**Kick-off: robot vacuum with roller mop**

Our client, a household-appliance brand, wants a round robot that vacuums and mops hard floors in one pass and crosses rugs. It works from the client's existing dock. We make it under contract, 300,000 a year.

We are a plastics moulder with a hand assembly line. Our moulds take straight slides but no collapsing or unscrewing cores. Every screw must be reachable in a straight line with a power driver.

**Moving about**
- Pass between chair legs 400 mm apart and under furniture 110 mm off the floor.
- Weigh no more than 5.5 kg with empty tanks.
- Travel at 0.25 m/s and cross a 20 mm door threshold.
- Find its way in the dark. Stop at stairs, and when lifted.
- Run 25 minutes at full power.

**Cleaning**
- Mop a strip at least 240 mm wide, and to within 15 mm of a wall on one side. Touching the wall must do no harm.
- Cross a rug with 6 mm pile without wetting it.
- Hold 0.15 l of dust, 60 ml of clean water and 60 ml of waste water between dock visits.

**Handling and safety**
- The user takes out dust bin, waste tank, mop and main brush without tools.
- A hand leaning on the top with 50 N must not harm the electronics.
- Housing parts that enclose the battery and the main board: UL 94 V-0.

**Dock interface (fixed)**
- 24 V through two pads at the rear, 8 mm either side of the centreline, about 50 mm above the floor.
- Clean water port 40 mm left and waste port 40 mm right of the centreline, about 82 mm above the floor.
- Dust is sucked out through the underside: an opening 27 mm long and 37 mm wide, its middle 30 mm behind and 44 mm left of the body's centre.
- Two infrared guide beams at the rear.

The designer's answer:

**What the targets ask for**

I budget 4.95 kg, or 49 N. The hard cases are the threshold, the wall strip and the height, and they fight for the same space. I draw the robot on its lid: z runs from the lid to the floor, x forward, y to the right. The body is 352 mm across and stands 96 mm high.

**Seeing without a turret**

A lidar turret on the lid is the usual answer. If only the scanner's 14 mm head stood out under a 2 mm cap, the height would be 96 + 14 + 2 = 112 mm, over the limit. So the lidar sits behind the bumper, 138 mm ahead of centre, and looks through a slot 15 mm high that runs 64° each way round the body. It sees the half circle ahead but nothing behind. A camera with line lasers just above it finds low objects.

**Placing the heavy and the wet things**

From front to rear come lidar, battery, main brush, dust bin, mop roller and the two tanks. The wheels stand either side of the bin. The battery goes well forward because roller and tanks hang behind the axles. The main board lies between deck and top shell, well ahead of tanks, pumps and hoses.

**Getting over 20 mm**

The tyres are 71 mm across. A plain wheel meets a 20 mm edge at arccos(15.5/35.5) = 64° and would need a friction coefficient of 2. A larger wheel takes height from the body. I add a swinging lever outboard of each wheel.

First the sloping nose and the domed caster fork ride up. With the caster on the threshold the body pitches about 9°. That lifts the folded lever's toe, 48 mm ahead of the axle, from 14 to 22 mm above the floor, just over the edge. Then an electromagnetic clutch couples the lever to the wheel's gears and swings it down 72°. A tolerance ring slips at 0.75 N m if the lever is blocked, and a spring folds it again.

**Wheel arms**

Each motor lies in a sleeve that is also the arm's pivot, so its mass hardly moves with the suspension. Four spur stages give 3 × 3 × 2.33 × 3.17 = 66.5 to 1. At 80 rpm the robot does π × 0.071 × 80/60 = 0.30 m/s. The rated 0.4 N m gives 0.4/0.0355 = 11 N a wheel, 22 N in all. A rug that resists with a fifth of the weight takes 10 N.

At the 1.1 N m peak the last mesh carries 1.1/0.0152 = 72 N, or 72/(3.6 × 0.8 × 0.3) = 83 MPa at the pinion's root. Acetal breaks at about 65 MPa, so this pair is sintered steel. The fast gears stay acetal. Two 686 ball bearings carry each 6 mm axle.

**A mop that reaches the wall**

At the roller's place, 87 mm behind centre, the body is only 152 mm wide to each side. A fixed roller would stop at least 23 mm short of the wall. So the 270 mm roller slides 56 mm to the right on two 4 mm rods, driven by a worm gearmotor and rack. The rack pushes through a spring with 15 mm of give, which protects roller and wall.

An eccentric cam lifts the hood 11 mm. The estimated floor force of 10 N takes 10 × 5.5 = 55 N mm, plus the springs' rise, against 150 rated.

The roller's motor stands inside it, held at the left end only, so the roller pulls off to the right once its snap-on cover is removed. At 0.2 N m the pile's surface pulls 0.2/0.023 = 8.7 N. Sixteen nozzles wet it through grooves of equal length, and a stainless scraper wrings it into a tray.

**Brush and air way**

The main brush turns at 1,200 rpm through 7.5 to 1, which gives 0.07/0.0185 = 3.8 N at the blades. Its housing floats on two pivots to follow the floor, and a soft bellows leads to the shelf on which the bin's inlet seals. Air passes a pleated filter under the bin's lid, goes down a shaft to the 100 W blower and leaves through a vent on the left. A silicone flap in the bin's floor opens to the dock's suction.

**How the pieces are made**

At 300,000 a year nearly every housing is injection moulded with 0.6° of draft:
- PC-ABS for shells, V-0 grade for chassis, top shell, front cover, rear wall, bumper and lid
- glass-filled nylon for gear cases and levers
- clear PC for the bin
- TPU moulded over hubs and levers

The roller tube cannot be moulded that way: over 270 mm the draft would change its diameter by 5.7 mm, and its wall is 3.3 mm. It is cut from extrusion. The mop slider is die-cast zinc, foam seals are die-cut, and the axles are cold-headed.

**Bought parts, leads and hoses**

Motors, blower, pumps, clutches, bearings, optics, filter and the 14.4 V, 6.4 Ah pack are bought. Leads run on the lid side of the deck and drop through holes that pass their plugs. Wheel leads leave at the pivots, where they move least. The clean-water hose follows the mop in a loop of 14 mm radius, 3.5 times its diameter.

**Assembly and service**

Wheel arms, brush module, mop slider and mop hood are built on the bench. Lidar, camera and blower go into the chassis, then pumps, boards and the clean tank from the lid side. Mop, battery, wheel arms and brush module follow from below. Rear wall, bumper and bottom covers close it, then the top shell. Bin, waste tank and lid go in last.

The user lifts a magnetic lid to reach bin and waste tank. The main brush comes out behind a hooked guard. The side brush has one screw.

**Check against the brief**

- *400 mm gap, 110 mm height:* met, 352 and 96 mm, with the mop in. The side brush's soft tufts reach further and bend aside.
- *5.5 kg:* met on the 4.95 kg budget; to be weighed.
- *0.25 m/s:* met, 0.30.
- *20 mm threshold:* missed. Each lever pushes 0.75/0.036 = 21 N at the start, 42 N for both against 49 N of weight, so the tyres must help. The lever then takes 0.75 × 38/30 = 0.95 of the 1.1 N m peak, which leaves them little. The brush guard's skids, which rest on a hard floor, also rub over the edge. Ring, clutch and wheel motors must become stronger: half the weight on each toe needs 24.5 × 0.036 = 0.88 N m, and the clutch holds 0.8. Their sizes and the gear loads have to be worked out, and will cost room in the arms.
- *Darkness, stairs, lifting:* missed for stairs, the rest to be tested. Lidar, four cliff sensors and wheel-drop switches are fitted. All four cliff sensors sit at the front, so a reversing robot doesn't see stairs behind it. Two more must look down at the rear, one behind each wheel; room for them beside the tanks is still to be found.
- *25 minutes:* met, 6.4 Ah/11.5 A = 33 minutes.
- *240 mm strip:* met, 261 mm at full pile diameter.
- *15 mm from the wall:* 11 mm from the cover's pull rib to full pile while the rib touches the wall; to be tested on sticky floors.
- *Harmless touch:* 15 mm of give, used up when the body is 10 mm from the wall. Any nearer, the worm gear holds the mop rigid, so the controller must keep that distance; force and marks to be tested.
- *6 mm rug:* met while the robot stands level, the raised roller clears the floor by 9 mm; drips and pitching are to be tested.
- *Dust:* met, about 0.19 l against 0.15.
- *Water:* met, about 75 ml a tank against 60.
- *No tools:* met, none of the four is held by a screw.
- *50 N on top:* to be tested. Midway between the two posts beside the heat sink, 51 mm apart, lid and shell bend about 0.25 mm in a gap of 1.3 mm; off that line the span is longer. The bend over the heat sink's ends has to be worked out, and posts added there if it closes the gap.
- *V-0:* missed in part. Chassis, top shell and front cover lie next to battery and board; rear wall, bumper and lid close the space round them. A plain grade in any of the six would miss this, so all are of V-0 grade, at a higher resin price. But middle cover, rear panel and camera window close the same space and are still of plain grade; they must change too.
- *Dock:* met, all openings are at the given places: pads 8 mm and water ports 40 mm either side of the centreline, about 51 and 82 mm above the floor; dust opening 27 × 37 mm, its middle 29.5 mm behind and 43.5 mm left of centre; two beam receivers at the rear.
- *300,000 a year:* the processes suit it, and the moulds need only straight slides. Driver access to every screw is to be tested; line time is not costed.

**Weak spots**

The centre of mass lies only about 10 mm ahead of the axles by estimate, and the rear support hangs clear of the floor, so the controller must start gently. The give spring is estimated at 3 to 5 N; on a sticky floor the roller may hang back by up to 15 mm. That leaves 11 + 15 = 26 mm at the wall, so the spring must outpull the drag, which has to be measured, and will press harder on the wall. The bin's two detents let go at roughly 10 N each, also to be tested. The hose loop passes its neighbours by only a few tenths of a millimetre. The small tanks mean frequent dock visits.

**Open points**

The model that follows still lacks:
- rear cliff sensors and a stronger lever drive; each holds up release
- V-0 grades for middle cover, rear panel and camera window, also due before release
- the stiffer give spring, to be sized in floor trials before release

design.py (build123d, millimetres) builds the pieces and their assembly, and ends with product, the parts list, where each made piece names the folder of its shop programs. Its other words: bodies: what moves as one, the first standing still; joins: how the copies of a body hold; joints: a tree, each at 0 in the pose drawn; stops: copies that meet at the end of a range; couples: gears, screws, belts and cables; followers: pushed along until they touch; springs: their two ends; cables: drawn only; order: each copy with the way it comes from, and how far; show: about six seconds of the product at work; bends: pressed aside as the other moves; yearly: how many are made in a year; spec: the ratings, loads, sizes and flows of such a product; drives: what moves each axis. Part 1 of 5:

FILE: design.py
"""Robot vacuum with a rinsed roller mop, lying on its lid: +x is its front, -y its left side, +z the way to the floor that it cleans."""

import functools
import math

from build123d import *


# Mouldings
WALL, THIN, COVER_T, DRAFT = 2.4, 1.8, 3, 0.6
TIGHT, PIN_TIGHT, GLUE_GAP = 0.06, 0.02, 0.08  # a seat pressed in plastic or metal is so much smaller than its shaft, a glued one so much larger
BARB, BIN_BARB, HOOK_T, DETENT = 0.6, 0.8, 1.4, 40  # a barb that holds at the detent's angle lets go at a pull
SCREW_D, PILOT, CLEAR, BOSS = 2.9, 2.3, 3.2, 6.2  # thread-forming screws for covers and modules
SMALL_D, SMALL_PILOT, SMALL_CLEAR, SMALL_BOSS = 2.2, 1.7, 2.4, 4.8  # and for small parts
EAR_T = 2  # of every ear or floor under a screw head

# Body
BODY_R, LID_R, SHELL_R, DECK_R = 175.5, 169.5, 168.5, 171
WAIST_X, WAIST_Y = (-14, 6), 164  # where the rear wall turns in, behind the bumper
RIM_Z, REBATE_Z, WALL_Z, SKIN_Z = 0.6, 70, 75, 82
SHELL_Z, SHELL, DECK_Z, DECK_T = 3.5, 7, 19, 3.4
DECK, UNDER = DECK_Z + DECK_T, SKIN_Z - COVER_T
LUG_Z, LUG_R = 8, 162
LUG_ANGLES, SHELL_ANGLES = (112, 137, 180, 223, 248), (-75, -48, -24, 24, 48, 75)
MAGNETS = [(x, y) for x in (-85, 85) for y in (-120, 120)]
LID_BOSS, LID_SOCKET, LID_SHIFT = 8.8, 9.2, 0.8  # round the lid's magnets; slotted and free sockets give so much more room each way
KEYS, KEY_D = [(147, -11), (147, 11)], 12
SPEAKER, SPEAKER_D = (8, 128), 28
VENT_ANGLE, VENT_Z, VENT_ROWS, VENT_PITCH, VENT_SLOT = -100.3, 21, 13, (6, 3.4), (4.2, 1.7)
CONTACT_Y, CONTACT_Z, CONTACT_W, CONTACT_T = 8, (36, 52), 8, 0.3
CONTACT_X, CONTACT_SCREW_X, CONTACT_SEAT, CONTACT_BEND, CONTACT_TAIL = -170.6, -164, 54, 0.8, 4.5
BEACON, BEACON_SIZE = (-164, 16), 8  # receivers of the dock's two infrared beams
SWITCH, SHELL_POSTS, POST_HOLE = (57, -2), [(65.5, 0), (116.5, 0), (45, -68), (45, 68)], 5

# Underside: (radius, height) of each cover's outer face
FRONT_R, COVER_R = 164, 172.7
FRONT_SKIN = [(140, SKIN_Z), (FRONT_R, 71)]
SIDE_SKIN = [(150, SKIN_Z), (COVER_R, WALL_Z)]
REAR_SKIN = [(135, 79), (162, 77), (COVER_R, WALL_Z - 0.5)]
CREASE_X, SEAM = -4, 0.3
SEAM_LINE = [(-40.5, 130), (-40.5, 149), (-32, 149), (-28, 176)]
BRUSH_BAY, MOP_BAY = (-7, 65.5, 97.5), (-120.5, -49.5, -144)
RIM_END = -86  # the middle cover ends where its rim beside the mop is still wide enough for a knock
WELL = [(-45, 102), (44, 102), (44, 118), (59, 118), (57.5, 151), (-4, 151), (-6.5, 148.9), (-26, 148.9), (-26, 130), (-45, 130)]
PORT, PORT_Z = (-43, -16, -62, -25), 64
COVER_SCREWS = [(133.4, -33, 72, 7), *[(x, s * y, z, d) for s in (-1, 1) for x, y, z, d in ((63, 145, 67.5, 6.6), (-12.5, 157, 71, 7.6), (-34, 142, 72, 7.6))]]  # x, y, tower's height, mouth
CAP_SCREW = (64, 104, 73, 6.6)
CARPET, CARPET_D, CARPET_Z = (122, 54), 12, (66, 72)  # the ultrasonic carpet sensor looks through this hole
COVER_PROP = (130, 34)
MIDDLE_SCREWS = [(-44.8, -97.6, 76.6, 5.8), (-12, 95, 76.6, 6.2)]
PANEL_SCREWS = [(x, s * y, z, 6.2) for s in (-1, 1) for x, y, z in ((-157, 18, 70), (-126.5, 107, 69))]
CLIFF_R, CLIFF_ANGLES, CLIFF, CLIFF_Z = 156.5, (-61, -17.6, 17.6, 61), (10, 14), 63
SUPPORT, SUPPORT_ANGLE, SUPPORT_WELL, SUPPORT_Z, SUPPORT_PEGS = (-137, -76), 209, (27, 21), 68.5, ((4.5, 0), (-6, 0))
SUPPORT_RIM, SKIRT_Z = (1.6, 0.6), 66

# Bumper
BUMPER_Z, BUMPER_END, BUMPER_TRAVEL = 68.5, 89, 3
FLANGE_Z, FLANGE_R, RELIEF_R = 62.6, 161, 167.7
SLOT_Z, SLOT_H, SLOT_ANGLE, SLOT_FLARE = 44.5, 15, 64, 4
WINDOW_Z, WINDOW_ANGLE = 22, 14.5
NOTCH, NOTCH_Z = (36, 56), 58
RELIEFS = [(-74.5, -56.5), (-24, -11.5), (11.5, 23), (55, 74.5)]
TABS, TAB_W = (-40.6, 25.7), 4.4
RETAINER_R, RETAINER_ANGLES = 170.3, (-84.5, -61, -37, -10, 10, 29.5, 61, 84.5)
GUIDE, GUIDE_D = (26, 164), 4
BUMPER_SPRING, BUMPER_SPRING_X, BUMPER_SPRING_Y, BUMPER_SPRING_Z = (6, 0.5), (112, 131), 68, 57  # outside and wire
BUMPER_FLAG, RIB_Z, KEEPER_ANGLES = (133, 80), 53.5, (-81, -44, -4, 33, 81)  # flags and spring pads stay clear of the lidar's plane

# Wheel arm: u runs from the axle to the pivot, v across the arm, w outward from the gear case's floor
AXLE, ARM, ARM_ANGLE, ARM_RANGE = (3, 89), 60, 35, 30
WHEEL_Y, WHEEL_W, TYRE_R, TREAD_R, HUB_R, BLOCKS = 104, 21, 35.5, 32.8, 28.5, 18
SIPES = (-0.08, 0.08)  # across each block, in pitches from its middle
CASE_Y, CASE_T, CASE_SPLIT, CASE_TOP, CASE_STEP = 127.6, 2, 6.6, 14.6, (44.5, 11)
FENDER_R, FENDER_ANGLES = (36.5, 38.5), (153, 250)
LEVER_AT, LEVER_W, LEVER_RIM, LEVER_RANGE = (12, 14.8), (15.2, 20.8), 2.2, 80
LEVER_EDGE = [(-12.8, -5.4), (-9.4, 7.8), (0, 18.6), (13, 1.5), (34, -10.7), (30.6, -22.8), (8, -15)]
CASE_CIRCLES = [((0, 0), 21.5), ((ARM, 0), 14.5), (LEVER_AT, 15.3)]
CASE_SCREWS = [(-7, 17.5), (-8, -17), (34, -14.3), (51.5, 14.8)]
FINE, COARSE, PINION, SHIFT, BACKLASH = 0.5, 0.8, 12, 0.3, 0.1  # modules, teeth of every pinion
FAST_TEETH, THIRD_TEETH, OUTPUT_TEETH, LEVER_TEETH, BRUSH_TEETH = 36, 28, 38, 30, 30
FACE, LAYERS, BUSH_D = 3.6, (0.5, 4.5, 8.5), 5
SHORT_PIN, MIDDLE_PIN, THICK_PIN = (2, -1.3, 10.7), (2, -0.8, 13.2), (3, -4.6, 13.4)  # diameter, from, to
CRANK_W = (LAYERS[1] + FACE + 0.1, LAYERS[2] + FACE + 0.4)
GEAR_3 = COARSE * (PINION + OUTPUT_TEETH) / 2
GEAR_2 = GEAR_3 + COARSE * (PINION + THIRD_TEETH) / 2
FAST_STAGE = FINE * (PINION + FAST_TEETH) / 2
GEAR_1 = GEAR_2 + FAST_STAGE
AXLE_D, AXLE_END, AXLE_SPAN = 6, (5, 8), 14
MOTOR_D, MOTOR_L, MOTOR_HOLES, MOTOR_TAP, MOTOR_NOSE = 24.4, 31, 17, 3.6, 6.2  # size 370
SLEEVE_R, SLEEVE_Y, SADDLES, TRUNNION_D = 14.5, 96, (99, 116, 124.3), 7  # the last saddle takes the thrust
CAP_EARS = 19.5
HORN, HORN_ANGLE, HORN_R, ARM_FLAG = 25, -70, 3.2, (21, -5)
ARM_SPRING, ARM_SPRING_Y, ANCHOR_X, ANCHOR_D = (8.6, 1), 132.2, -41, 5.6
CRANK, CRANK_ANGLE, CRANK_R, LEVER_POST, LEVER_SQUARE = 8, 30, 2, (40.5, 16.5), 3.8
LEVER_SPRING, CRANK_STOP = (3.4, 0.4), (5.4, 8.4, 46)
CLUTCH_D, CLUTCH_L, CLUTCH_SPIGOT, CLUTCH_EAR, CLUTCH_SLEEVE, CLUTCH_SQUARE = 13, 11.5, 8, (-9, 4), 6, 3
CLUTCH_LEADS = ((18, 12.8), (43, 6))
TOLERANCE_RING_D = 7.5

# Caster and side brush
CASTER_X, CASTER_WELL, CASTER_FLOOR, CASTER_ANGLE = 130, 52, 60, 60
TRAIL, CASTER_Z, CASTER_R, CASTER_W = 8, 85, 11, 15
FORK_Z, STEM_D, STEM_Z = 63.3, 5, 55.3
SIDE_BRUSH, SIDE_Z, DISH_R, DISH_Z = (113, 99), 84, 33, 78
SIDE_TIPS, SIDE_TURN, SIDE_DOME = ((20.8, 11.2), (27.7, 14.6)), -11, 5.4
TUFT_L, TUFT_LEAN, TUFT_SPLAY = 42, 0.45, (20, 42)
SIDE_EARS, SIDE_EAR_R, SIDE_EAR_Z, SIDE_SQUARE, SIDE_SEAT = (131, 221, 311), 16, 62, 4.4, 1.4

# Main brush
BRUSH, BRUSH_Y, BRUSH_R, CORE_R = (40, 73), (-76.5, 80), 18.5, 12
NECK_L, BLADE_FROM = 10.5, 14.5
BLADES, BLADE_LEAD, BLADE_TOP_Y, BRISTLE_LAG = 4, 280, -22, 27
MOUTH, GUARD_Y = (21, 58.4, -67, 82), (-77.7, 96)
GUARD_EDGE = [(-5, 79.5), (17, 80.5), (20, 84.2), (54, 84.6), (64.6, 81.4)]
SKID = [(18, 80), (20.5, 87.4), (48, 89.2), (57.5, 84), (57.5, 82.4), (20.5, 83.4)]
LIP_TIP, LIP_T = (24, 90.6), 1  # the rubber lip that closes the mouth behind
GUARD_PADS, GUARD_LATCHES = (-46, 8, 76), (-62, 52)
GUARD_HOOKS = [(8, y, 180) for y in GUARD_LATCHES] + [(GUARD_EDGE[-1][0], y, 0) for y in (-40, 50)]
FLOAT, FLOAT_RANGE, FLOAT_WORK, FLOAT_D = (-2, 70.3), 10, 7.5, 4.4  # the skids meet a hard floor at the working angle
FLANGE_X, STOP_YS, STOP_Z = 66.2, (-20, 30), 61.9
FLOAT_SPRING, FLOAT_POST, FLOAT_SEAT = (6, 0.4), (17, 93.5), 58
CHAMBER_R, HOUSING_Y, HOUSING_SCREWS = 20.5, (-78, 87.2), (15.5, 63.4)
THROAT, THROAT_Z, SHELF_Z = (22, 38, -14, 30), 47.2, 29.5
BELLOWS_IN, BELLOWS_T, BELLOWS_CUFF, BELLOWS_LIP, FOLDS, FOLD_DEPTH, FOLD_PITCH = 1.8, 1, 2.5, 1.2, 3, 6, 5.2
BRUSH_TRAIN_ANGLE, DOG, END_CAP, IDLER_BORE = 255, 4.2, 12, 2.06
BRUSH_IDLER = FINE * BRUSH_TEETH
BRUSH_GEAR_1 = BRUSH_IDLER + FINE * (PINION + BRUSH_TEETH) / 2
BRUSH_MOTOR = BRUSH_GEAR_1 + FAST_STAGE
BRUSH_CASE_SCREWS, BRUSH_CASE_TOP = [(16, 3.5), (-15, 5), (-17.4, -14)], 8.9

# Air way
BIN, BIN_NOSE, BIN_Z, NOSE_Z = (-45, 12, -51, 88), (42, -21, 37), (9, 62), SHELF_Z - 3
BIN_HOOKS = [(-17, BIN[3] + 1.6, 270), (BIN[1] + 1.6, -33, 180)]
LID_HOOKS = [(BIN[0] - 1.52, -8, 0), (BIN[0] - 1.52, 53, 0), (BIN[1] + 1.52, 77, 180), (BIN_NOSE[0] + 1.52, -9, 180)]
BIN_LID_Z, LID_CATCH_Z, LID_TAB, BIN_FOAM, FOAM_T = BIN_Z[0] - 1, 16.3, 4, 1.5, 3
HOLDER, HOLDER_T, HOLDER_Z = (-1.5, -25.6), 1.5, (20, 33.5)  # front of its tray and rear of its head; floors of head and tray
FILTER, FILTER_Z, PLEATS = (-40, -3.5, -23.5, 83), (20, 30), 42
SHAFT = (-15, BIN[1] - 3.8, BIN[2] + 3.8, -28)  # takes the clean air down to the fan
DRAIN, FLAP_T, FLAP_HINGE, FLAP_PEGS = (-40.6, -18.4, -46.3, -26.8), 3, (-26, -24.4), ((-36, -22.2), (-23, -22.2))
FAN, FAN_R, FAN_Y, FAN_EARS = (-13, 35), 25, (BIN[2] - 46.1, BIN[2] - 2.1), ((-42, -60), (-42, -84), (15.8, -70))
FAN_SEAT, DAMPER = 24.4, (4.4, 5.8, 7.6, 5)  # bore, waist, flange and height of its rubber mounts
EXHAUST_X, EXHAUST_Y = (-45.5, 9), -101

# Mop
ROLLER, ROLLER_Y, ROLLER_L, PILE_R = (-87, 63), -131, 270, 23
TUBE_R, TUBE_SEAT = (15.7, 19), (32.04, 5)  # slides off its bearing 6705 for a change
HOOD_Y, ROOF_Z, LEDGE_Z = (-131.7, 139.5), 37, 50
HOOD_BOSSES = ((-92, 35.6), (-57, 48.4))
TRAY, TRAY_Z, TRAY_RIBS = (-63, -50.5, -121, 118.4), (63.5, 76), [*range(-88, 49, 19), 100]
LATCH_Y, LIP_END = 110, 101
TRAY_KEY, TRAY_KEY_SIZE, NIPPLE = (-57, -92), (6, 2), (3.4, 1.8)
TRAY_HOOKS = [(-57, TRAY[2], 270), (-57, LATCH_Y + 11, 90)]
NOZZLES, NOZZLE_PITCH, INLET_Y, PICKUP = 16, 15, -60, (-57, 72)
INLET_X, LANE, LANE_PITCH, LANE_DEPTH = -97.9, 1.2, 2.2, 2  # of the grooves that lead to the nozzles
SCRAPER_Z, SCRAPER_SCREWS = 59, [(-57, y) for y in (-110, -35, 30, 92)]
MOP_STROKE, MOP_GIVE, MOP_LIFT = 56, 15, 11
ROD_X, ROD_Y, ROD_Z, ROD_D = (-104.5, -71), (-86, 123), 26.5, 4
SLIDER_Y, SLIDER_Z, LUG_L, RACK_Y = (-78, 60), 30, 7, (-71, 6)
LIFT_PINS, LIFT_PIN_D, BUSH_Z, SPRING_SEAT, SPIGOT_Z = [(x, y) for x in (-117, -57) for y in (-73, 55)], 4, (34.2, 55), 49.5, 33.9
LIFT_HEAD, LIFT_SLOT, LIFT_THREAD = (6.6, 2), (0.8, 1), (3, 0.5, 6)
LIFT_SPRING, GIVE_SPRING = (8.1, 0.5), (5.6, 0.6)
CAM_Y, CAM_Z, CAM_R, CAM_W, YOKE_LEGS = -1, 25, 8.5, 4, ((-83, 13), (-83, 25))
SLIDE_PINION, RACK_TEETH = (-57.5, -2), 27
ROLLER_MOTOR, NOSE_Y = (20, 46), -76
COVER_HOOK, LEAD_OUT = (-80, 130.5), (4.5, -4.5)
SLOTS = [(-101, -74.5, -76, 92), (-87, -76, -160, -70), (-61.5, -52.5, 66, 134)]  # in the deck, for the lift, leads and hoses

# Water, battery, boards and sensors
TANK_X, TANK_Y, TANK_R, TANK_Z = -126.2, (25, 88), 166.5, (7.3, 64)
DIP_PIPES, TANK_VENT, VENT_D, RINSE, RINSE_D = ((-143, 32.8), (-153, 40)), (-137, 72), 10, (-140, 52), 16
INLET_PAD, INLET_SCREW, LEVEL_X, LEVEL_Y = TANK_Y[0] - 2, (-135.5, 15), -142, 22.3
TANK_EARS, NIPPLE_X, VALVE_X, VALVE_Y, VALVE_PORT, HOSE_Z = ((-133, 20), (-133, 93)), -143, -163, 40, 3.6, 12.5
PUMP, PUMP_L, PUMP_EARS = (-113, 51), 38, ((-6.2, -22.5), (6.2, 22.5))
SEAT_Z = 14  # of the bosses on the deck's lid side
SLIDE_EARS, LIFT_EARS = ((0, 11), (0, -38)), ((-9.5, -16), (9.5, -16))
BATTERY, BATTERY_PAD_Y = (72, 109, 68, 37), 48
BOARD, BOARD_Z, BOARD_T, BOARD_HOLES = (91, 82, 144), 16, 1.6, [(x, y) for x in (-36, 36) for y in (-67, 67)]  # middle, length, width
KEY_BOARD, KEY_BOARD_HOLES, KEY_HEIGHT = (147, 22, 52), ((0, -21), (0, 21)), 5
LIDAR_X, LIDAR_EARS, CAMERA_X, CAMERA_EARS = 138, ((11, 19), (-22, 0), (11, -19)), 162, ((-4, -25), (-4, 25))
MODULE_Z = 27  # of the bosses under lidar and camera
PROCESSOR, PROCESSOR_AT, SINK = (36, 40, 2.4), (91, 0), (44, 64, 2.2, 4.7)
SOCKETS = {  # edge of the main board, place along it, JST GH or PH or Molex Micro-Fit, pins
    "left wheel": ("left", 67.4, "PH", 6), "left drop": ("left", 80.3, "GH", 3), "cliff 1": ("left", 88.7, "GH", 3), "fan": ("left", 102, "Micro-Fit", 4), "dock": ("left", 117, "Micro-Fit", 2),
    "right wheel": ("right", 67.4, "PH", 6), "right drop": ("right", 80.3, "GH", 3), "battery": ("right", 95, "Micro-Fit", 5), "cliff 4": ("right", 110, "GH", 3), "side brush": ("right", 118, "GH", 2),
    "left bumper": ("front", -57, "GH", 3), "cliff 2": ("front", -47.3, "GH", 3), "camera": ("front", -35, "GH", 4), "keys": ("front", 0, "GH", 5),
    "lidar": ("front", 34, "GH", 4), "cliff 3": ("front", 46.7, "GH", 5), "right bumper": ("front", 57, "GH", 3),
    "roller": ("rear", -56.8, "PH", 2), "mop slide": ("rear", -45, "GH", 7), "main brush": ("rear", -32, "PH", 2), "rear sensors": ("rear", 39, "GH", 6),
    "mop lift": ("rear", 50, "GH", 4), "speaker": ("rear", 58.4, "GH", 2),
}
SENSOR_EAR, CLIFF_EAR = 7, 8.4
SENSORS = [(69.5, s * (CASE_Y - 1), MODULE_Z + 5.5, 0) for s in (-1, 1)] + [(BUMPER_FLAG[0] - 1.3, s * BUMPER_FLAG[1], RIB_Z - 4.5, 180) for s in (-1, 1)] + [(-114.5, -86, DECK, 270)]


def polar(r, angle, about=(0, 0)):
    return about[0] + r * math.cos(math.radians(angle)), about[1] + r * math.sin(math.radians(angle))


def turned(point, angle, about=(0, 0)):
    return polar(math.hypot(*point), angle + math.degrees(math.atan2(point[1], point[0])), about)


def shifted(points, x, y):
    return [(a + x, b + y) for a, b in points]


def both(points):
    """The points and their mirror images on the other side of the robot."""
    return [(x, s * y) for s in (-1, 1) for x, y in points]


PIVOT = turned((ARM, 0), -ARM_ANGLE, AXLE)
LEVER = turned(LEVER_AT, -ARM_ANGLE, AXLE)
HORN_AT = polar(HORN, HORN_ANGLE, (ARM, 0))
HORN_EYE = turned(HORN_AT, -ARM_ANGLE, AXLE)
ANCHOR_FACE = ANCHOR_X + ANCHOR_D / 2 + 0.1
AXLE_IN = polar(ARM, 180 - ARM_ANGLE + ARM_RANGE, PIVOT)
CRANK_EYE = polar(CRANK, CRANK_ANGLE, LEVER_AT)
CLUTCH_SCREW = shifted([CLUTCH_EAR], *LEVER_AT)[0]
ROLLER_MID = ROLLER_Y + ROLLER_L / 2
NOZZLE_YS = [ROLLER_MID + NOZZLE_PITCH * (k - (NOZZLES - 1) / 2) for k in range(NOZZLES)]
NOZZLE_X = INLET_X + LANE_PITCH * math.log2(NOZZLES)
BAR_PEGS = [(INLET_X + 2, y) for y in (NOZZLE_YS[0], NOZZLE_YS[-1])]
CLIP_SCREWS = [(x, y) for x in ROD_X for y in (ROD_Y[0] - 3, ROD_Y[1] + 3)]
CAM_THROW = MOP_LIFT / 2
CONTACT_LEG = CONTACT_SEAT + CONTACT_T - CONTACT_Z[0] + 2
YOKE_Z = CAM_Z - CAM_THROW - CAM_R
FLANGE = (FLOAT[1] - WALL / 2, FLOAT[1] + WALL / 2)
RACK_LINE = SLIDE_PINION[0] - COARSE * (PINION / 2 + SHIFT)
CABLE_HOLES = {  # in the deck; each lets its plug through: x, y, length, width
    "wheel": (56.5, 91, 16.4, 8), "brush": (30, -35, 9, 8), "battery": (92, 88, 19, 8), "lidar": (145, 33, 9, 8), "camera": (159, -34, 8, 9), "contact": (-151, 0, 7, 22), "level": (LEVEL_X + 2, 0, 7, 22),
    "cliff 3": (*polar(CLIFF_R, CLIFF_ANGLES[2]), 8, 9),
}


# Sketches
SIDE = Plane.XZ  # x and z as they are, offsets run toward -y


def rect(x0, x1, y0, y1, r=0):
    with BuildSketch() as sketch:
        with Locations(((x0 + x1) / 2, (y0 + y1) / 2)):
            RectangleRounded(abs(x1 - x0), abs(y1 - y0), r) if r else Rectangle(abs(x1 - x0), abs(y1 - y0))
    return sketch.sketch


def rects(places, length, width, r=0):
    """Rectangles about (x, y) or (x, y, angle)."""
    with BuildSketch() as sketch:
        with Locations(*[Location((p[0], p[1], 0), p[2] if len(p) > 2 else 0) for p in places]):
            RectangleRounded(length, width, r) if r else Rectangle(length, width)
    return sketch.sketch


def discs(places, d):
    with BuildSketch() as sketch:
        with Locations(*[tuple(p[:2]) for p in places]):
            Circle(d / 2)
    return sketch.sketch


def disc(d, at=(0, 0)):
    return discs([at], d)


def slot(a, b, width):
    with BuildSketch() as sketch:
        with Locations(((a[0] + b[0]) / 2, (a[1] + b[1]) / 2)):
            SlotCenterToCenter(math.dist(a, b), width, rotation=math.degrees(math.atan2(b[1] - a[1], b[0] - a[0])))
    return sketch.sketch


def outline(points, r=0):
    area = sum(a[0] * b[1] - a[1] * b[0] for a, b in zip(points, [*points[1:], points[0]]))
    with BuildSketch() as sketch:
        Polygon(*(points if area > 0 else points[::-1]), align=None)
        if r:
            fillet(sketch.vertices(), r)
    return sketch.sketch


def sector(r0, r1, a0, a1):
    with BuildSketch() as sketch:
        with BuildLine():
            ThreePointArc(polar(r1, a0), polar(r1, (a0 + a1) / 2), polar(r1, a1))
            ThreePointArc(polar(r0, a1), polar(r0, (a0 + a1) / 2), polar(r0, a0))
            Line(polar(r0, a0), polar(r1, a0))
            Line(polar(r1, a1), polar(r0, a1))
        make_face()
    return sketch.sketch


def wrap(circles, inset=0):
    """The taut outline round circles that are listed anticlockwise."""
    pairs = list(zip(circles, [*circles[1:], circles[0]]))
    normals = [math.degrees(math.atan2(b[1] - a[1], b[0] - a[0]) - math.acos((r - s) / math.dist(a, b))) for (a, r), (b, s) in pairs]
    with BuildSketch() as sketch:
        with BuildLine():
            for k, ((a, r), (b, s)) in enumerate(pairs):
                start, end = normals[k - 1], normals[k]
                ThreePointArc(*[polar(r - inset, start + (end - start) % 360 * f, a) for f in (0, 0.5, 1)])
                Line(polar(r - inset, end, a), polar(s - inset, end, b))
        make_face()
    return sketch.sketch


def rounded(shape, r):
    with BuildSketch() as sketch:
        add(shape)
        fillet(sketch.vertices(), r)
    return sketch.sketch


def grown(shape, by):
    with BuildSketch() as sketch:
        add(shape)
        offset(amount=by, kind=Kind.INTERSECTION)
    return sketch.sketch


def joined(*shapes):
    return shapes[0] + list(shapes[1:])


def flatted(d, flat):
    """A D-shaft's section."""
    return disc(d) & rect(-d, flat - d / 2, -d, d)


def teeth(module, count, shift):
    """Involute teeth of 20 degrees, the first one on +x."""
    pressure, pitch = math.radians(20), module * count / 2
    base, tip, root = pitch * math.cos(pressure), pitch + module * (0.95 + shift), pitch - module * (1.25 - shift)
    involute = lambda r: math.sqrt((r / base) ** 2 - 1) - math.acos(base / r)
    half = lambda r: math.degrees((math.pi / 2 + 2 * shift * math.tan(pressure) - BACKLASH) / count + involute(pitch) - involute(max(r, base)))
    foot = max(base, root)
    edges = []
    for angle in (360 * k / count for k in range(count)):
        at = lambda r, side, a=angle: (*polar(r, a + side * half(r)), 0)
        for side in (-1, 1):
            edges.append(Edge.make_three_point_arc(at(foot, side), at((foot + tip) / 2, side), at(tip, side)))
            if root < foot:
                edges.append(Edge.make_line(at(root, side), at(foot, side)))
        edges += [Edge.make_line(at(tip, -1), at(tip, 1)), Edge.make_line(at(root, 1), at(root, -1, angle + 360 / count))]
    face = Face(Wire(edges))
    return Sketch([face if face.normal_at().Z > 0 else -face])


def meshed(turn, count, other, toward):
    """The turn at which a gear of `other` teeth meshes with one of `count` that stands at `turn` and sees it in the direction `toward`."""
    return toward + 180 - (180 - count * (toward - turn)) / other


# Features
def drafted(sketch, z0, z1, draft=DRAFT, on=Plane.XY):
    """Solids from the sketch at z0 to z1, their sides leaning in by the draft."""
    plane = on.offset(z0)
    way = plane.z_dir * (z1 - z0)
    solids = [Solid.extrude(plane * face, way) for face in sketch.faces()]
    sides = lambda solid: [f for f in solid.faces() if abs(f.normal_at().dot(plane.z_dir)) < 0.5]
    return [s.draft(sides(s), Plane(plane.origin, z_dir=way), draft) for s in solids] if draft else solids


def pad(sketch, z0, z1, draft=DRAFT, on=Plane.XY, mode=Mode.ADD):
    """Extrudes a sketch in the open BuildPart; it narrows from z0 to z1."""
    if draft:
        add(drafted(sketch, z0, z1, draft, on), mode=mode)
    else:
        extrude(on.offset(z0) * sketch, abs(z1 - z0), dir=on.z_dir * (z1 - z0), mode=mode)


def plate(sketch, z0, z1, on=Plane.XY):
    pad(sketch, z0, z1, 0, on)


def pocket(sketch, z0, z1, draft=DRAFT, on=Plane.XY):
    """Cuts from the mouth at z0 to the floor at z1."""
    pad(sketch, z0, z1, draft, on, Mode.SUBTRACT)


def pierce(sketch, z0, z1, on=Plane.XY):
    pad(sketch, z0, z1, 0, on, Mode.SUBTRACT)


def spun(points, r=0, at=(0, 0)):
    """A solid of revolution about z, from (radius, z)."""
    return Pos(*at) * Solid.revolve(SIDE * outline(points, r).face(), 360, Axis.Z)


def lathe(points, mode=Mode.ADD):
    revolve(SIDE * outline(points), Axis.Z, mode=mode)


def bores(places, d, z0, z1, on=Plane.XY):
    """Holes with a lead-in at z0."""
    lead = math.copysign(0.3, z1 - z0)
    add([on * spun([(0, z0), (d / 2 + 0.3, z0), (d / 2, z0 + lead), (d / 2, z1), (0, z1)], at=p[:2]) for p in places], mode=Mode.SUBTRACT)


def hook(x, y, angle, root, catch, width=8, holds=90, tab=0, barb=BARB):
    """A snap arm along z; its face stands at (x, y), and its barb points toward `angle` and `holds` at that angle. A thumb lifts it by its `tab`."""
    way, lean = math.copysign(1, catch - root), abs(catch - root) * math.tan(math.radians(DRAFT))
    crest, tip = catch + way * barb * round(math.tan(math.radians(90 - holds)), 3), catch + way * 4 * barb
    back = [(-HOOK_T - tab, tip), (-HOOK_T - tab, tip - way * 1.6), (-HOOK_T, tip - way * 1.6), (-HOOK_T - lean, root)] if tab else [(-HOOK_T, tip), (-HOOK_T - lean - 0.2, root)]
    side = outline([(-lean, root), (0, catch), (barb, crest), (barb, crest + way * 0.4), (-0.4, tip), *back])
    arm = drafted(side, -width, width, 0, SIDE)[0] & drafted(rect(-9, 5, -width / 2, width / 2), root, tip)[0]
    return Location((x, y, 0), angle) * arm.solid()


def hook_window(hooks, width=8):
    """The opening through which the mould forms each barb."""
    return rects([(*polar(0.8, a, (x, y)), a) for x, y, a in hooks], 2.2, width)


def hook_slot(hooks, width=8):
    """The opening in the piece that each barb catches."""
    return rects([(*polar(-1.25, a, (x, y)), a) for x, y, a in hooks], 2.6, width + 0.6)


def part_of(shape):
    return Part(shape.solids())


# Shells and covers
def skin(profile, drop=0):
    """All that lies under a cover's face, lowered by `drop`."""
    (r0, z0), (r1, z1) = profile[-2:]
    edge = [*profile[:-1], (180, z0 + (z1 - z0) * (180 - r0) / (r1 - r0))]
    return spun([(0, 40), (0, profile[0][1] - drop), *[(r, z - drop) for r, z in edge], (180, 40)])


def rear_plan(inset=0):
    """The rear wall from above; its ends turn in behind the bumper."""
    with BuildSketch() as sketch:
        Circle(BODY_R - inset)
        add(outline([(-200, -200), (-24 - 1.3 * inset, -190), (8 - 1.3 * inset, -152), (8 - 1.3 * inset, 152), (-24 - 1.3 * inset, 190), (-200, 200)]), mode=Mode.INTERSECT)
        fillet(sketch.vertices().filter_by(lambda v: abs(v.Y) > 165), 6 - inset)
    return sketch.sketch


def waisted(shape):
    return shape - rects(both([(sum(WAIST_X) / 2, WAIST_Y + 10)]), WAIST_X[1] - WAIST_X[0], 20, 3)


def wheel_wells():
    return joined(*[outline([(x, s * y) for x, y in WELL], 1.2) for s in (-1, 1)])


def behind_seam(gap):
    """The middle cover's side of the seam between the bottom covers."""
    right = [(30 + gap, 0), (30 + gap, 110), (SEAM_LINE[0][0] + gap, 110), *shifted(SEAM_LINE, gap, -gap), (-180, 176)]
    return outline([*right[1:], *[(x, -y) for x, y in right[:0:-1]]])


def screw_wells(screws, under):
    """Counterbored wells that hang from a cover down to their towers."""
    for x, y, z, mouth in screws:
        add(part_of(drafted(disc(mouth + 3, (x, y)), z, SKIN_Z + 1, -DRAFT)[0] & under))
    add([s for x, y, z, mouth in screws for s in drafted(disc(mouth, (x, y)), z + EAR_T, SKIN_Z + 1, -DRAFT)], mode=Mode.SUBTRACT)
    pierce(discs(screws, CLEAR), FLANGE_Z, SKIN_Z)


@functools.cache
def front_skin(drop):
    """Under the front cover: the cone, the flatter cheeks behind the crease, and the dish round the side brush."""
    cheeks = skin(SIDE_SKIN, drop) & drafted(rect(-60, CREASE_X - drop, -190, 190), SKIN_Z + 1, 50, -12)[0]
    dish = spun([(0, DISH_Z - drop), (DISH_R - 5 + drop / 2, DISH_Z - drop), (DISH_R + 5 + drop / 2, 2 * SKIN_Z - DISH_Z - drop), (0, 2 * SKIN_Z - DISH_Z - drop)], at=SIDE_BRUSH)
    return (skin(FRONT_SKIN, drop) + cheeks - dish).solid()


def cliff_places():
    return [(*polar(CLIFF_R, a), a) for a in CLIFF_ANGLES]


def cliff_screws():
    return [polar(CLIFF_R - CLIFF_EAR, a) for a in CLIFF_ANGLES]


def make_front_cover():
    plan = (disc(2 * FRONT_R) + (rear_plan(BODY_R - COVER_R) & rect(-60, CREASE_X - 3, -190, 190))) - behind_seam(SEAM / 2)
    plan = plan - wheel_wells() - rect(BRUSH_BAY[0], BRUSH_BAY[1], -BRUSH_BAY[2], BRUSH_BAY[2], 1) - rect(25, 44, -110, 110)
    caster, inside = (CASTER_X, 0), front_skin(1)
    with BuildPart() as cover:
        add(front_skin(0))
        add(front_skin(COVER_T), mode=Mode.SUBTRACT)
        pad(plan, 50, 90, 0, mode=Mode.INTERSECT)
        # caster well and the bush for its stem
        add(part_of(drafted(disc(CASTER_WELL + 4, caster), CASTER_FLOOR, SKIN_Z, -DRAFT)[0] & inside))
        pocket(disc(CASTER_WELL + 0.4, caster), SKIN_Z + 1, CASTER_FLOOR + WALL)
        pad(disc(STEM_D + 4.4, caster), CASTER_FLOOR, STEM_Z + 0.2)
        plate(disc(STEM_D + 4, caster), CASTER_FLOOR + WALL, FORK_Z - 0.1)
        bores([caster], STEM_D + 0.2, STEM_Z + 0.2, FORK_Z)
        # ribbed sockets for the cliff sensors
        for socket in drafted(rects(cliff_places(), CLIFF[0] + 3, CLIFF[1] + 3, 2) + discs(cliff_screws(), SMALL_BOSS), CLIFF_Z, SKIN_Z, -DRAFT):
            add(part_of(socket & inside))
        pad(rects([(*turned((CLIFF_R + CLIFF[0] / 2 + 1.5, y), a), a) for a in CLIFF_ANGLES for y in (-3, 3)], 1.6, 1.2), FRONT_SKIN[1][1] - 1, CLIFF_Z)
        pad(rects(cliff_places(), CLIFF[0] + 0.2, CLIFF[1] + 0.2, 0.8), CLIFF_Z + 3, SKIN_Z + 1, -2, mode=Mode.SUBTRACT)
        pierce(rects(cliff_places(), CLIFF[0] + 0.2, CLIFF[1] + 0.2, 0.8), CLIFF_Z, CLIFF_Z + 3)
        bores(cliff_screws(), SMALL_PILOT, CLIFF_Z, CLIFF_Z + 10)
        # collar under the side brush
        add(part_of(drafted(disc(21, SIDE_BRUSH), SIDE_Z - 3.8, 70, -DRAFT)[0] - front_skin(1.5)))
        pocket(disc(17, SIDE_BRUSH), 69, SIDE_Z - 5.8)
        pierce(disc(8, SIDE_BRUSH), 70, SIDE_Z)
        # ribs that hold the battery down
        for y in (-BATTERY_PAD_Y, BATTERY_PAD_Y):
            pad(rect(BATTERY[0] + 4, BATTERY[1] - 4, y - 1.1, y + 1.1) + rect(89.4, 91.6, y - 10, y + 10), SKIN_Z - 1, DECK + BATTERY[3] + 2)
        # keepers over the bumper's retainers, and stiffening ribs
        for keeper in drafted(rects([(*polar(FRONT_R - 1.6, a), a) for a in KEEPER_ANGLES], 2.4, 5), SKIN_Z, FLANGE_Z + WALL + EAR_T + 0.2, 0):
            add(part_of(keeper & inside))
        pad(rect(73, 74.8, -98, 90) + rect(99, 100.8, -92, 62) + rects([(87, y) for y in (-80, -20, 20)], 26, 1.8), UNDER + 0.3, UNDER - 8)
        screw_wells([*COVER_SCREWS, *[(CAP_SCREW[0], s * CAP_SCREW[1], *CAP_SCREW[2:]) for s in (-1, 1)]], inside)
        pierce(slot((123.5, 67.5), (127, 68), 2), 76, SKIN_Z + 1)
        add(part_of(drafted(disc(CARPET_D + 3, CARPET), CARPET_Z[0], SKIN_Z, -DRAFT)[0] & inside))
        pocket(disc(CARPET_D + 0.2, CARPET), SKIN_Z + 1, CARPET_Z[1])
        pierce(disc(CARPET_D - 2 + GLUE_GAP, CARPET), *CARPET_Z)
        # keepers over the bumper's springs, and room for the brush module's flange as it floats
        pad(rects(both([(BUMPER_SPRING_X[0] + 4, BUMPER_SPRING_Y)]), 6, 1.6), UNDER + 0.3, BUMPER_SPRING_Z + BUMPER_SPRING[0] / 2 + 0.4)
        pierce(outline([(BRUSH_BAY[1] + 1.5, UNDER), (BRUSH_BAY[1], UNDER + 2), (BRUSH_BAY[1], UNDER)]), -92, 88, SIDE)
        # field for the rating label
        pierce(rect(68.5, 99, -55, 56, 3), SKIN_Z - 0.2, SKIN_Z + 1)
    return cover.part


def mop_opening():
    return rect(-140, MOP_BAY[1], MOP_BAY[2], 190, 1.5) & (disc(2 * COVER_R - 4.4) + rect(-140, 0, 0, 190))


def drain_frame(by):
    return rect(DRAIN[0] - 1.4 - by, DRAIN[1] + 1.4 + by, DRAIN[2] - 1.3 - by, FLAP_PEGS[0][1] + 2.8 + by, 1 + by / 2)


def make_middle_cover():
    plan = rear_plan(BODY_R - COVER_R) + rect(-20, 40, -140, 140)
    plan = (plan & behind_seam(-SEAM / 2) & rect(RIM_END, 40, -190, 190)) - mop_opening() - wheel_wells() - rect(BRUSH_BAY[0], 50, -BRUSH_BAY[2], BRUSH_BAY[2], 1)
    with BuildPart() as cover:
        add(skin(SIDE_SKIN))
        add(skin(SIDE_SKIN, COVER_T), mode=Mode.SUBTRACT)
        pad(plan, 50, 90, 0, mode=Mode.INTERSECT)
        # emptying port
        pad(grown(rect(*PORT[:3], FLAP_PEGS[0][1] + 4, 1.2), THIN), SKIN_Z - 1, PORT_Z)
        pocket(rect(*PORT, 1.2), SKIN_Z, PORT_Z + 2)
        pierce(drain_frame(0), PORT_Z, PORT_Z + 2)
        pocket(rect(DRAIN[0] - 1.3, DRAIN[1] + 1.3, PORT[3] + THIN, FLAP_PEGS[0][1] + 2.7, 1), PORT_Z + 2, UNDER)
        # tongues that close the brush module's pivots, and stiffening ribs
        pad(rects(both([(FLOAT[0], 100.8)]), FLOAT_D - 0.2, 2), SKIN_Z - 1, FLOAT[1] + FLOAT_D / 2 + 0.15)
        pad(rects([(-38, 38), (-20, 38)], 1.8, 104) + rects([(-29, y) for y in (-10, 38, 86, -75)], 30, 1.8), SKIN_Z - 1, UNDER - 9)
        for x, y, z, mouth in MIDDLE_SCREWS:
            plate(disc(mouth + 3, (x, y)), z, SKIN_Z - 1)
            pierce(disc(mouth, (x, y)), z + EAR_T, SKIN_Z)
        pierce(discs(MIDDLE_SCREWS, CLEAR), 70, SKIN_Z)
        # outline of the service tab, its dimple, and a label field
        pierce(rect(-17, BRUSH_BAY[0] + 2, 57, 104, 4) - rect(-16.4, BRUSH_BAY[0] + 4, 57.6, 106, 3.4), SKIN_Z - 0.4, SKIN_Z + 1)
        pierce(disc(3, (-12, 66)), SKIN_Z - 0.6, SKIN_Z + 1)
        pierce(rect(-22, -9, 0, 31, 1), SKIN_Z - 0.2, SKIN_Z + 1)
    return cover.part


def support_well(by=0):
    reach = (SUPPORT_WELL[0] - SUPPORT_WELL[1]) / 2
    return slot(polar(reach, SUPPORT_ANGLE, SUPPORT), polar(-reach, SUPPORT_ANGLE, SUPPORT), SUPPORT_WELL[1] + 2 * by)


def make_rear_panel():
    with BuildPart() as panel:
        add(skin(REAR_SKIN))
        add(skin(REAR_SKIN, COVER_T), mode=Mode.SUBTRACT)
        pad(disc(2 * COVER_R) & rect(-190, MOP_BAY[0], -190, 190), 50, 90, 0, mode=Mode.INTERSECT)
        add(part_of(drafted(support_well(1.6), SUPPORT_Z - 2, SKIN_Z, -DRAFT)[0] & skin(REAR_SKIN, 1)))
        add(part_of((drafted(support_well(SUPPORT_RIM[0]), SKIN_Z, 70, -DRAFT)[0] & skin(REAR_SKIN, -SUPPORT_RIM[1])) - skin(REAR_SKIN, 1)))
        # skirt along the mop bay, tied to the support's well
        add(part_of(drafted(rect(MOP_BAY[0] - 1.5, MOP_BAY[0], -112, 112), SKIN_Z - 4, SKIRT_Z)[0] & skin(REAR_SKIN, 1)))
        add(part_of(drafted(rects([(MOP_BAY[0] - 3, SUPPORT[1] + 1.5)], 4, 12), SKIN_Z - 4, SUPPORT_Z - 2)[0] & skin(REAR_SKIN, 1)))
        pocket(support_well(0.1), SKIN_Z, SUPPORT_Z)
        pierce(discs([turned(p, SUPPORT_ANGLE, SUPPORT) for p in SUPPORT_PEGS], SMALL_CLEAR), SUPPORT_Z - EAR_T, SUPPORT_Z)
        screw_wells(PANEL_SCREWS, skin(REAR_SKIN, 1))
    return panel.part


def make_rear_support():
    pad_at, tail = SUPPORT_PEGS
    with BuildPart() as support:
        plate(wrap([(pad_at, 7.6), ((tail[0] - 2, 0), 2.6)]), 0, 2.6)
        pad(disc(14.6, pad_at), 2.6, 8, 3)
        fillet(support.edges().group_by(Axis.Z)[-1], 1.2)
        pad(rect(tail[0] - 3, pad_at[0] - 6, -1, 1), 2.6, 5, 3)
        pocket(disc(10.4, pad_at) - disc(SMALL_BOSS, pad_at), 0, 5.8, 1)
        bores([pad_at], SMALL_PILOT, 0, 5.8)
        plate(disc(SMALL_CLEAR - 0.1, tail), -1.8, 0)
    return support.part


def vent_plane():
    return Plane((*polar(BODY_R, VENT_ANGLE), 0), x_dir=(1, 0, 0), z_dir=(0, -1, 0))


def vent_pins():
    places = [(VENT_PITCH[0] * (k - 1.5 + row % 2 / 2), VENT_Z + VENT_PITCH[1] * row) for row in range(VENT_ROWS) for k in range(4 - row % 2)]
    return drafted(rects(places, *VENT_SLOT, 0.8), 3, -8, DRAFT, vent_plane())


def dock_pins():
    """Windows of the charging contacts and the beacon receivers, and holes of the two water valves."""
    windows = rects([(s * CONTACT_Y, sum(CONTACT_Z) / 2) for s in (-1, 1)], CONTACT_W + 1, CONTACT_Z[1] - CONTACT_Z[0], 1.5)
    holes = discs([(s * VALVE_Y, HOSE_Z) for s in (-1, 1)], 8.2) + discs([(s * BEACON[1], DECK_Z - BEACON_SIZE / 2) for s in (-1, 1)], 6)
    return drafted(windows + holes, -BODY_R - 1.5, VALVE_X - 1, DRAFT, Plane.YZ)


def rear_wall_cuts():
    """The open front and the notch through which the mop slides out."""
    notch = rect(MOP_BAY[0] - 0.5, MOP_BAY[1] + 0.5, 100, 185)
    return [*drafted(rect(-10, 20, -WAIST_Y - 2, WAIST_Y + 2), WALL_Z + 1, -1), *drafted(notch, WALL_Z + 1, SLIDER_Z + 1.5)]


def lug_places():
    return [polar(LUG_R, a) for a in LUG_ANGLES]


REAR_THROAT = COVER_T + 0.1 + (REBATE_Z - LUG_Z - WALL / 2) * math.tan(math.radians(DRAFT))


def make_rear_wall():
    with BuildPart() as wall:
        pad(rear_plan(), WALL_Z, RIM_Z)
        fillet(wall.edges().group_by(Axis.Z)[0], 1.8)
        pocket(rear_plan(WALL), WALL_Z, REBATE_Z)
        pocket(rear_plan(COVER_T + 0.1), REBATE_Z, LUG_Z + WALL / 2)
        pad(rear_plan(REAR_THROAT), LUG_Z + WALL / 2, 0, -DRAFT, mode=Mode.SUBTRACT)
        # lugs under the top shell's screws
        plate(rects([(*polar(LUG_R + 3.5, a), a) for a in LUG_ANGLES], 16, 10, 2), LUG_Z, LUG_Z + WALL)
        pierce(discs(lug_places(), CLEAR), LUG_Z, LUG_Z + WALL)
        add(rear_wall_cuts(), mode=Mode.SUBTRACT)
        add(vent_pins(), mode=Mode.SUBTRACT)
        add(dock_pins(), mode=Mode.SUBTRACT)
    return wall.part


def bumper_cone(inset, z0, z1):
    r = lambda z: BODY_R - inset + (BUMPER_Z / 2 - z) * math.tan(math.radians(DRAFT))
    return spun([(0, z0), (r(z0), z0), (r(z1), z1), (0, z1)])


def flared_band(z0, z1, a0, a1):
    """An opening in the bumper that widens outward."""
    rise = lambda r: (r - BODY_R) * math.tan(math.radians(SLOT_FLARE))
    side = outline([(156, z0 - rise(156)), (182, z0 - rise(182)), (182, z1 + rise(182)), (156, z1 + rise(156))])
    return Solid.revolve(SIDE * side.face(), a1 - a0, Axis.Z).rotate(Axis.Z, a0)


def slot_end(angle):
    rise = lambda r: SLOT_H / 2 + 0.05 + (r - BODY_R) * math.tan(math.radians(SLOT_FLARE))
    return Solid.make_cone(rise(156), rise(182), 26, Plane((*polar(156, angle), SLOT_Z), x_dir=(0, 0, 1), z_dir=(*polar(1, angle), 0)))


def camera_opening(top):
    half = BODY_R * math.sin(math.radians(WINDOW_ANGLE))
    return drafted(rect(-half, half, WINDOW_Z, top, 5), 182, 160, 3, Plane.YZ)[0]


def lidar_slot():
    return [flared_band(SLOT_Z - SLOT_H / 2, SLOT_Z + SLOT_H / 2, -SLOT_ANGLE, SLOT_ANGLE), slot_end(-SLOT_ANGLE), slot_end(SLOT_ANGLE), camera_opening(SLOT_Z + SLOT_H / 2 + 4)]


def bumper_cuts():
    """The open rear, and the notch beside the side brush."""
    return [*drafted(rect(-200, BODY_R * math.cos(math.radians(BUMPER_END)), -200, 200), BUMPER_Z + 1, -1), *drafted(sector(155, 185, *NOTCH), BUMPER_Z + 1, NOTCH_Z, 3)]


def flange_plan(r):
    return sector(FLANGE_R, r, -95, 95) - [rounded(sector(150, RELIEF_R, a0, a1), 2) for a0, a1 in RELIEFS]


def tab_plan(by=0):
    ends = [slot((x, y), (x + 3.5, y - math.copysign(5, y)), 1.8 + 2 * by) for x, y in both([(5.5, 171.5)])]
    return joined(rects([(*polar(169.5, a), a) for a in TABS], 9 + 2 * by, TAB_W + 2 * by), *ends)

def make_bumper():
    screws, top = [polar(RETAINER_R, a) for a in RETAINER_ANGLES], FLANGE_Z + WALL
    with BuildPart() as bumper:
        add(bumper_cone(0, RIM_Z, BUMPER_Z))
        fillet(bumper.edges().group_by(Axis.Z)[0], 1.6)
        chamfer(bumper.edges().group_by(Axis.Z)[-1], 0.5)
        add(bumper_cone(COVER_T, 0, top), mode=Mode.SUBTRACT)
        pad(disc(2 * (BODY_R - WALL - 0.2)), top, BUMPER_Z + 1, -3, mode=Mode.SUBTRACT)
        plate(flange_plan(BODY_R - 1.5), FLANGE_Z, top)
        pad(tab_plan(), top, BUMPER_Z - 0.5, 1)
        # screw bosses, spring pads and sensor flags
        pad(discs(screws, SMALL_BOSS + 1), FLANGE_Z + 1, FLANGE_Z - 4.5)
        for s in (-1, 1):
            y, x = s * BUMPER_SPRING_Y, BUMPER_SPRING_X[1] - 0.1
            ribs = drafted(rect(x, x + 2.6, y - 3.2, y + 3.2) + rect(x + 1, 170, y - 1.2, y + 1.2), top, RIB_Z)
            ribs += drafted(rect(BUMPER_FLAG[0], 170, s * BUMPER_FLAG[1] - 1.2, s * BUMPER_FLAG[1] + 1.2), top, RIB_Z)
            add([part_of(rib & bumper_cone(1.2, 0, BUMPER_Z)) for rib in ribs])
        bores(screws, SMALL_PILOT, top, FLANGE_Z - 3.4)
        pierce(joined(*[slot((x, y), (x + BUMPER_TRAVEL, y), GUIDE_D + 0.2) for x, y in both([GUIDE])]), FLANGE_Z, top)
        add(bumper_cuts(), mode=Mode.SUBTRACT)
        for cut in lidar_slot():
            add(cut, mode=Mode.SUBTRACT)
    return bumper.part


def make_camera_window():
    with BuildPart() as window:
        add(bumper_cone(0.4, 0, BUMPER_Z))
        add(bumper_cone(2.2, -1, BUMPER_Z + 1), mode=Mode.SUBTRACT)
        add(camera_opening(SLOT_Z + SLOT_H), mode=Mode.INTERSECT)
        pierce(rect(150, 190, -60, 60), SLOT_Z - SLOT_H / 2, BUMPER_Z)
    return window.part


def retainer(a0, a1):
    plan = (flange_plan(BODY_R - WALL - 0.5) & sector(150, 180, a0, a1)) - tab_plan(0.2)
    with BuildPart() as strip:
        plate(plan.faces().sort_by(SortBy.AREA)[-1], 0, EAR_T)
        pierce(discs([polar(RETAINER_R, a) for a in RETAINER_ANGLES if a0 < a < a1], SMALL_CLEAR), 0, EAR_T)
    return strip.part


def make_long_retainer():
    return retainer(1.5 - BUMPER_END, NOTCH[0] - 0.3)


def make_short_retainer():
    return retainer(NOTCH[1] + 0.3, BUMPER_END - 1.5)


def bin_plan(by=0):
    return grown(outline([(BIN[0], BIN[2]), (BIN[1], BIN[2]), (BIN[1], BIN_NOSE[1]), BIN_NOSE[:2], (BIN_NOSE[0], BIN_NOSE[2]), (BIN[1], BIN_NOSE[2]), (BIN[1], BIN[3]), (BIN[0], BIN[3])], 5), by)


def shell_screws():
    return lug_places() + [polar(LUG_R, a) for a in SHELL_ANGLES]


def lid_sockets():
    """The front pair, next to the keys, places the lid: one is round, one is slotted toward it. The rear pair runs free."""
    *free, first, (x, y) = MAGNETS
    return disc(LID_SOCKET, first) + slot((x, y - LID_SHIFT), (x, y + LID_SHIFT), LID_SOCKET) + discs(free, LID_SOCKET + 2 * LID_SHIFT)


def make_top_shell():
    top = SHELL
    with BuildPart() as shell:
        plate(waisted(disc(2 * SHELL_R)), SHELL_Z, top)
        pad(sector(SHELL_R - 2.8, SHELL_R - 0.4, -84, 84), top, DECK_Z - 0.3)
        ribs = rects(both([(30, 125), (50, 122), (70, 116), (90, 102)]), 1.8, 44) + rects(both([(60, 104), (60, 124)]), 60, 1.8)
        pad(ribs + rects(both([(-70, 142), (-95, 122)]), 1.8, 14), top, top + 3)
        pad(discs(shell_screws(), 9.2), top, LUG_Z)
        pad(discs(MAGNETS, 9.6), top, SHELL_Z + 7)
        pocket(discs(shell_screws(), 6.2), SHELL_Z, LUG_Z - EAR_T)
        pierce(discs(shell_screws(), CLEAR), SHELL_Z, LUG_Z)
        pierce(lid_sockets(), SHELL_Z, SHELL_Z + 1.4)
        bores(MAGNETS, 6 + GLUE_GAP, SHELL_Z + 1.4, SHELL_Z + 4.4)
        pierce(joined(bin_plan(2.5), rects(BIN_HOOKS, 8, 11, 1), rects(LID_HOOKS, 6.4, 14, 1), lid_tabs(1)), SHELL_Z, top)
        # the waste tank lifts out through a notch; a finger reaches the main switch
        pierce(rect(-180, TANK_X + 2.5, INLET_PAD - 1, TANK_Y[1] + 2.5, 4), SHELL_Z, top)
        pocket(rects([SWITCH], 9, 14, 3), SHELL_Z, top, 20)
        # posts take a load on the lid down to the deck, past the heat sink
        pad(discs(SHELL_POSTS, 4.2), top, DECK_Z)
        pierce(rects([PROCESSOR_AT], SINK[0] + 4, SINK[1] + 4, 2), top - 1, top)
        pierce(discs(KEYS, KEY_D + 0.4), SHELL_Z, top)
        pierce(rects(both([(BOARD[0] + 13, BOARD[2] / 2 - 5)]), 42, 14, 2), top - 1.6, top)
        pierce(discs([SPEAKER, *[polar(r, a, SPEAKER) for r, step in ((5, 60), (10, 30)) for a in range(0, 360, step)]], 2), SHELL_Z, top)
    return shell.part


def make_lid():
    with BuildPart() as lid:
        pad(waisted(disc(2 * LID_R)), SHELL_Z, 0)
        chamfer(lid.edges().group_by(Axis.Z)[0], 0.6)
        plate(discs(MAGNETS, LID_BOSS), SHELL_Z, SHELL_Z + 1.4)
        bores(MAGNETS, 6 + GLUE_GAP, SHELL_Z + 1.4, SHELL_Z - 1.6)
        pocket(discs(KEYS, KEY_D + 0.6), SHELL_Z, 0)
    return lid.part


def make_keypad():
    keys, base = shifted(KEYS, -KEY_BOARD[0], 0), SHELL
    with BuildPart() as keypad:
        plate(rect(-9, 9, -20, 20, 4), base, base + 1.2)
        pad(discs(keys, KEY_D + 0.5), base, SHELL_Z, 0)
        pad(discs(keys, KEY_D), SHELL_Z, 0.5, 3)
        pocket(discs(keys, KEY_D - 2), base + 1.2, 2, 3)
        pad(discs(keys, 4.4), 2, BOARD_Z - BOARD_T - KEY_HEIGHT - 0.4, 2)
    return keypad.part


def make_charging_contact():  # its leg lies against a wall of the chassis
    reach, r, leg = CONTACT_SCREW_X - CONTACT_X, CONTACT_BEND, CONTACT_LEG
    with BuildPart() as contact:
        with BuildSketch(SIDE):
            Polygon((0, 0), (reach + CONTACT_TAIL, 0), (reach + CONTACT_TAIL, CONTACT_T), (CONTACT_T, CONTACT_T), (CONTACT_T, leg), (0, leg), align=None)
        extrude(amount=CONTACT_W / 2, both=True)
        fillet(contact.edges().filter_by(Axis.Y).sort_by_distance((CONTACT_T, 0, CONTACT_T))[0], r)
        fillet(contact.edges().filter_by(Axis.Y).sort_by_distance((0, 0, 0))[0], r + CONTACT_T)
        pierce(disc(CLEAR, (reach, 0)), 0, CONTACT_T)
    return contact.part


# Wheel arms; the left one is drawn, the right one is its mirror image
def mirrored(left):
    with BuildPart() as right:
        add(left)
        mirror(about=Plane.XZ, mode=Mode.REPLACE)
    return right.part


def motor_screws(at, angle):
    return [polar(MOTOR_HOLES / 2, angle + a, at) for a in (90, 270)]


def horn_plan():
    return slot(polar(14.6, HORN_ANGLE, (ARM, 0)), HORN_AT, 3.4) + disc(2 * HORN_R, HORN_AT)


@functools.cache
def make_left_gear_case():
    pivot, pins = (ARM, 0), [(GEAR_1, 0), (GEAR_2, 0)]
    with BuildPart() as case:
        plate(joined(wrap(CASE_CIRCLES), disc(2 * HUB_R + 4), sector(20, FENDER_R[1], *FENDER_ANGLES), disc(2 * SLEEVE_R + 5, pivot), slot(pivot, HORN_AT, 2 * HORN_R), slot(pivot, polar(*ARM_FLAG, pivot), 6)), -CASE_T, 0)
        pad(wrap(CASE_CIRCLES) - wrap(CASE_CIRCLES, THIN), 0, CASE_SPLIT)
        pad(sector(*FENDER_R, *FENDER_ANGLES), -CASE_T, WHEEL_Y + 0.6 - CASE_Y)
        # pegs for the eyes of the suspension spring and the lever spring; the cover traps both
        pad(horn_plan(), 0, 3)
        pad(disc(2 * HORN_R - 0.1, HORN_AT), 3, CASE_SPLIT)
        pierce(disc(2.6, HORN_AT), -CASE_T, CASE_SPLIT)
        pad(disc(4, LEVER_POST), 0, LAYERS[2])
        pad(disc(2.4, LEVER_POST), LAYERS[2], CASE_TOP - CASE_T - 0.1)
        # motor sleeve, which is also the arm's pivot
        pad(disc(2 * SLEEVE_R, pivot) - disc(MOTOR_D + 0.2, pivot), -CASE_T, SLEEVE_Y - CASE_Y)
        pierce(disc(MOTOR_NOSE + 0.1, pivot) + discs(motor_screws(pivot, 0), CLEAR), -CASE_T, 0)
        # seats of two bearings 686
        pad(disc(17.6), -CASE_T, -AXLE_SPAN)
        bores([(0, 0)], 13 - TIGHT, 0, -5)
        bores([(0, 0)], 13 - TIGHT, -AXLE_SPAN, 5 - AXLE_SPAN)
        pierce(disc(11.4), -AXLE_SPAN, 0)
        # seat of the clutch, and the groove that takes its leads past the wheel
        pierce(disc(CLUTCH_SPIGOT + 0.1, LEVER_AT), -CASE_T, 0)
        pad(disc(SMALL_BOSS, CLUTCH_SCREW), 0, LAYERS[1] - 0.5)
        bores([CLUTCH_SCREW], SMALL_PILOT, -CASE_T, LAYERS[1] - 1.6)
        pierce(slot(*CLUTCH_LEADS, 2.6), -CASE_T, 1 - CASE_T)
        # bosses of gear pins and screws
        pad(disc(7, (GEAR_3, 0)), -CASE_T, -5.6)
        plate(disc(4.6, pins[0]) + disc(7.4, (GEAR_3, 0)), 0, LAYERS[0] - 0.15)
        pad(disc(4.6, pins[1]), 0, LAYERS[1] - 0.15)
        pad(discs(CASE_SCREWS, SMALL_BOSS), 0, CASE_SPLIT)
        bores(pins[:1], 2 - PIN_TIGHT, LAYERS[0] - 0.15, SHORT_PIN[1])
        bores(pins[1:], 2 - PIN_TIGHT, LAYERS[1] - 0.15, MIDDLE_PIN[1])
        bores([(GEAR_3, 0)], 3 - PIN_TIGHT, LAYERS[0] - 0.15, THICK_PIN[1])
        bores(CASE_SCREWS, SMALL_PILOT, CASE_SPLIT, 0)
    return case.part


def make_right_gear_case():
    return mirrored(make_left_gear_case())


def crank_stops():
    r0, r1, span = CRANK_STOP
    folded, out = CRANK_ANGLE, CRANK_ANGLE + LEVER_RANGE
    blocks = sector(r0, r1, folded - span, folded) + sector(r0, r1, out, out + span)
    return Pos(*LEVER_AT) * (blocks - [slot((0, 0), polar(CRANK, a), 2 * CRANK_R) for a in (folded, out)])
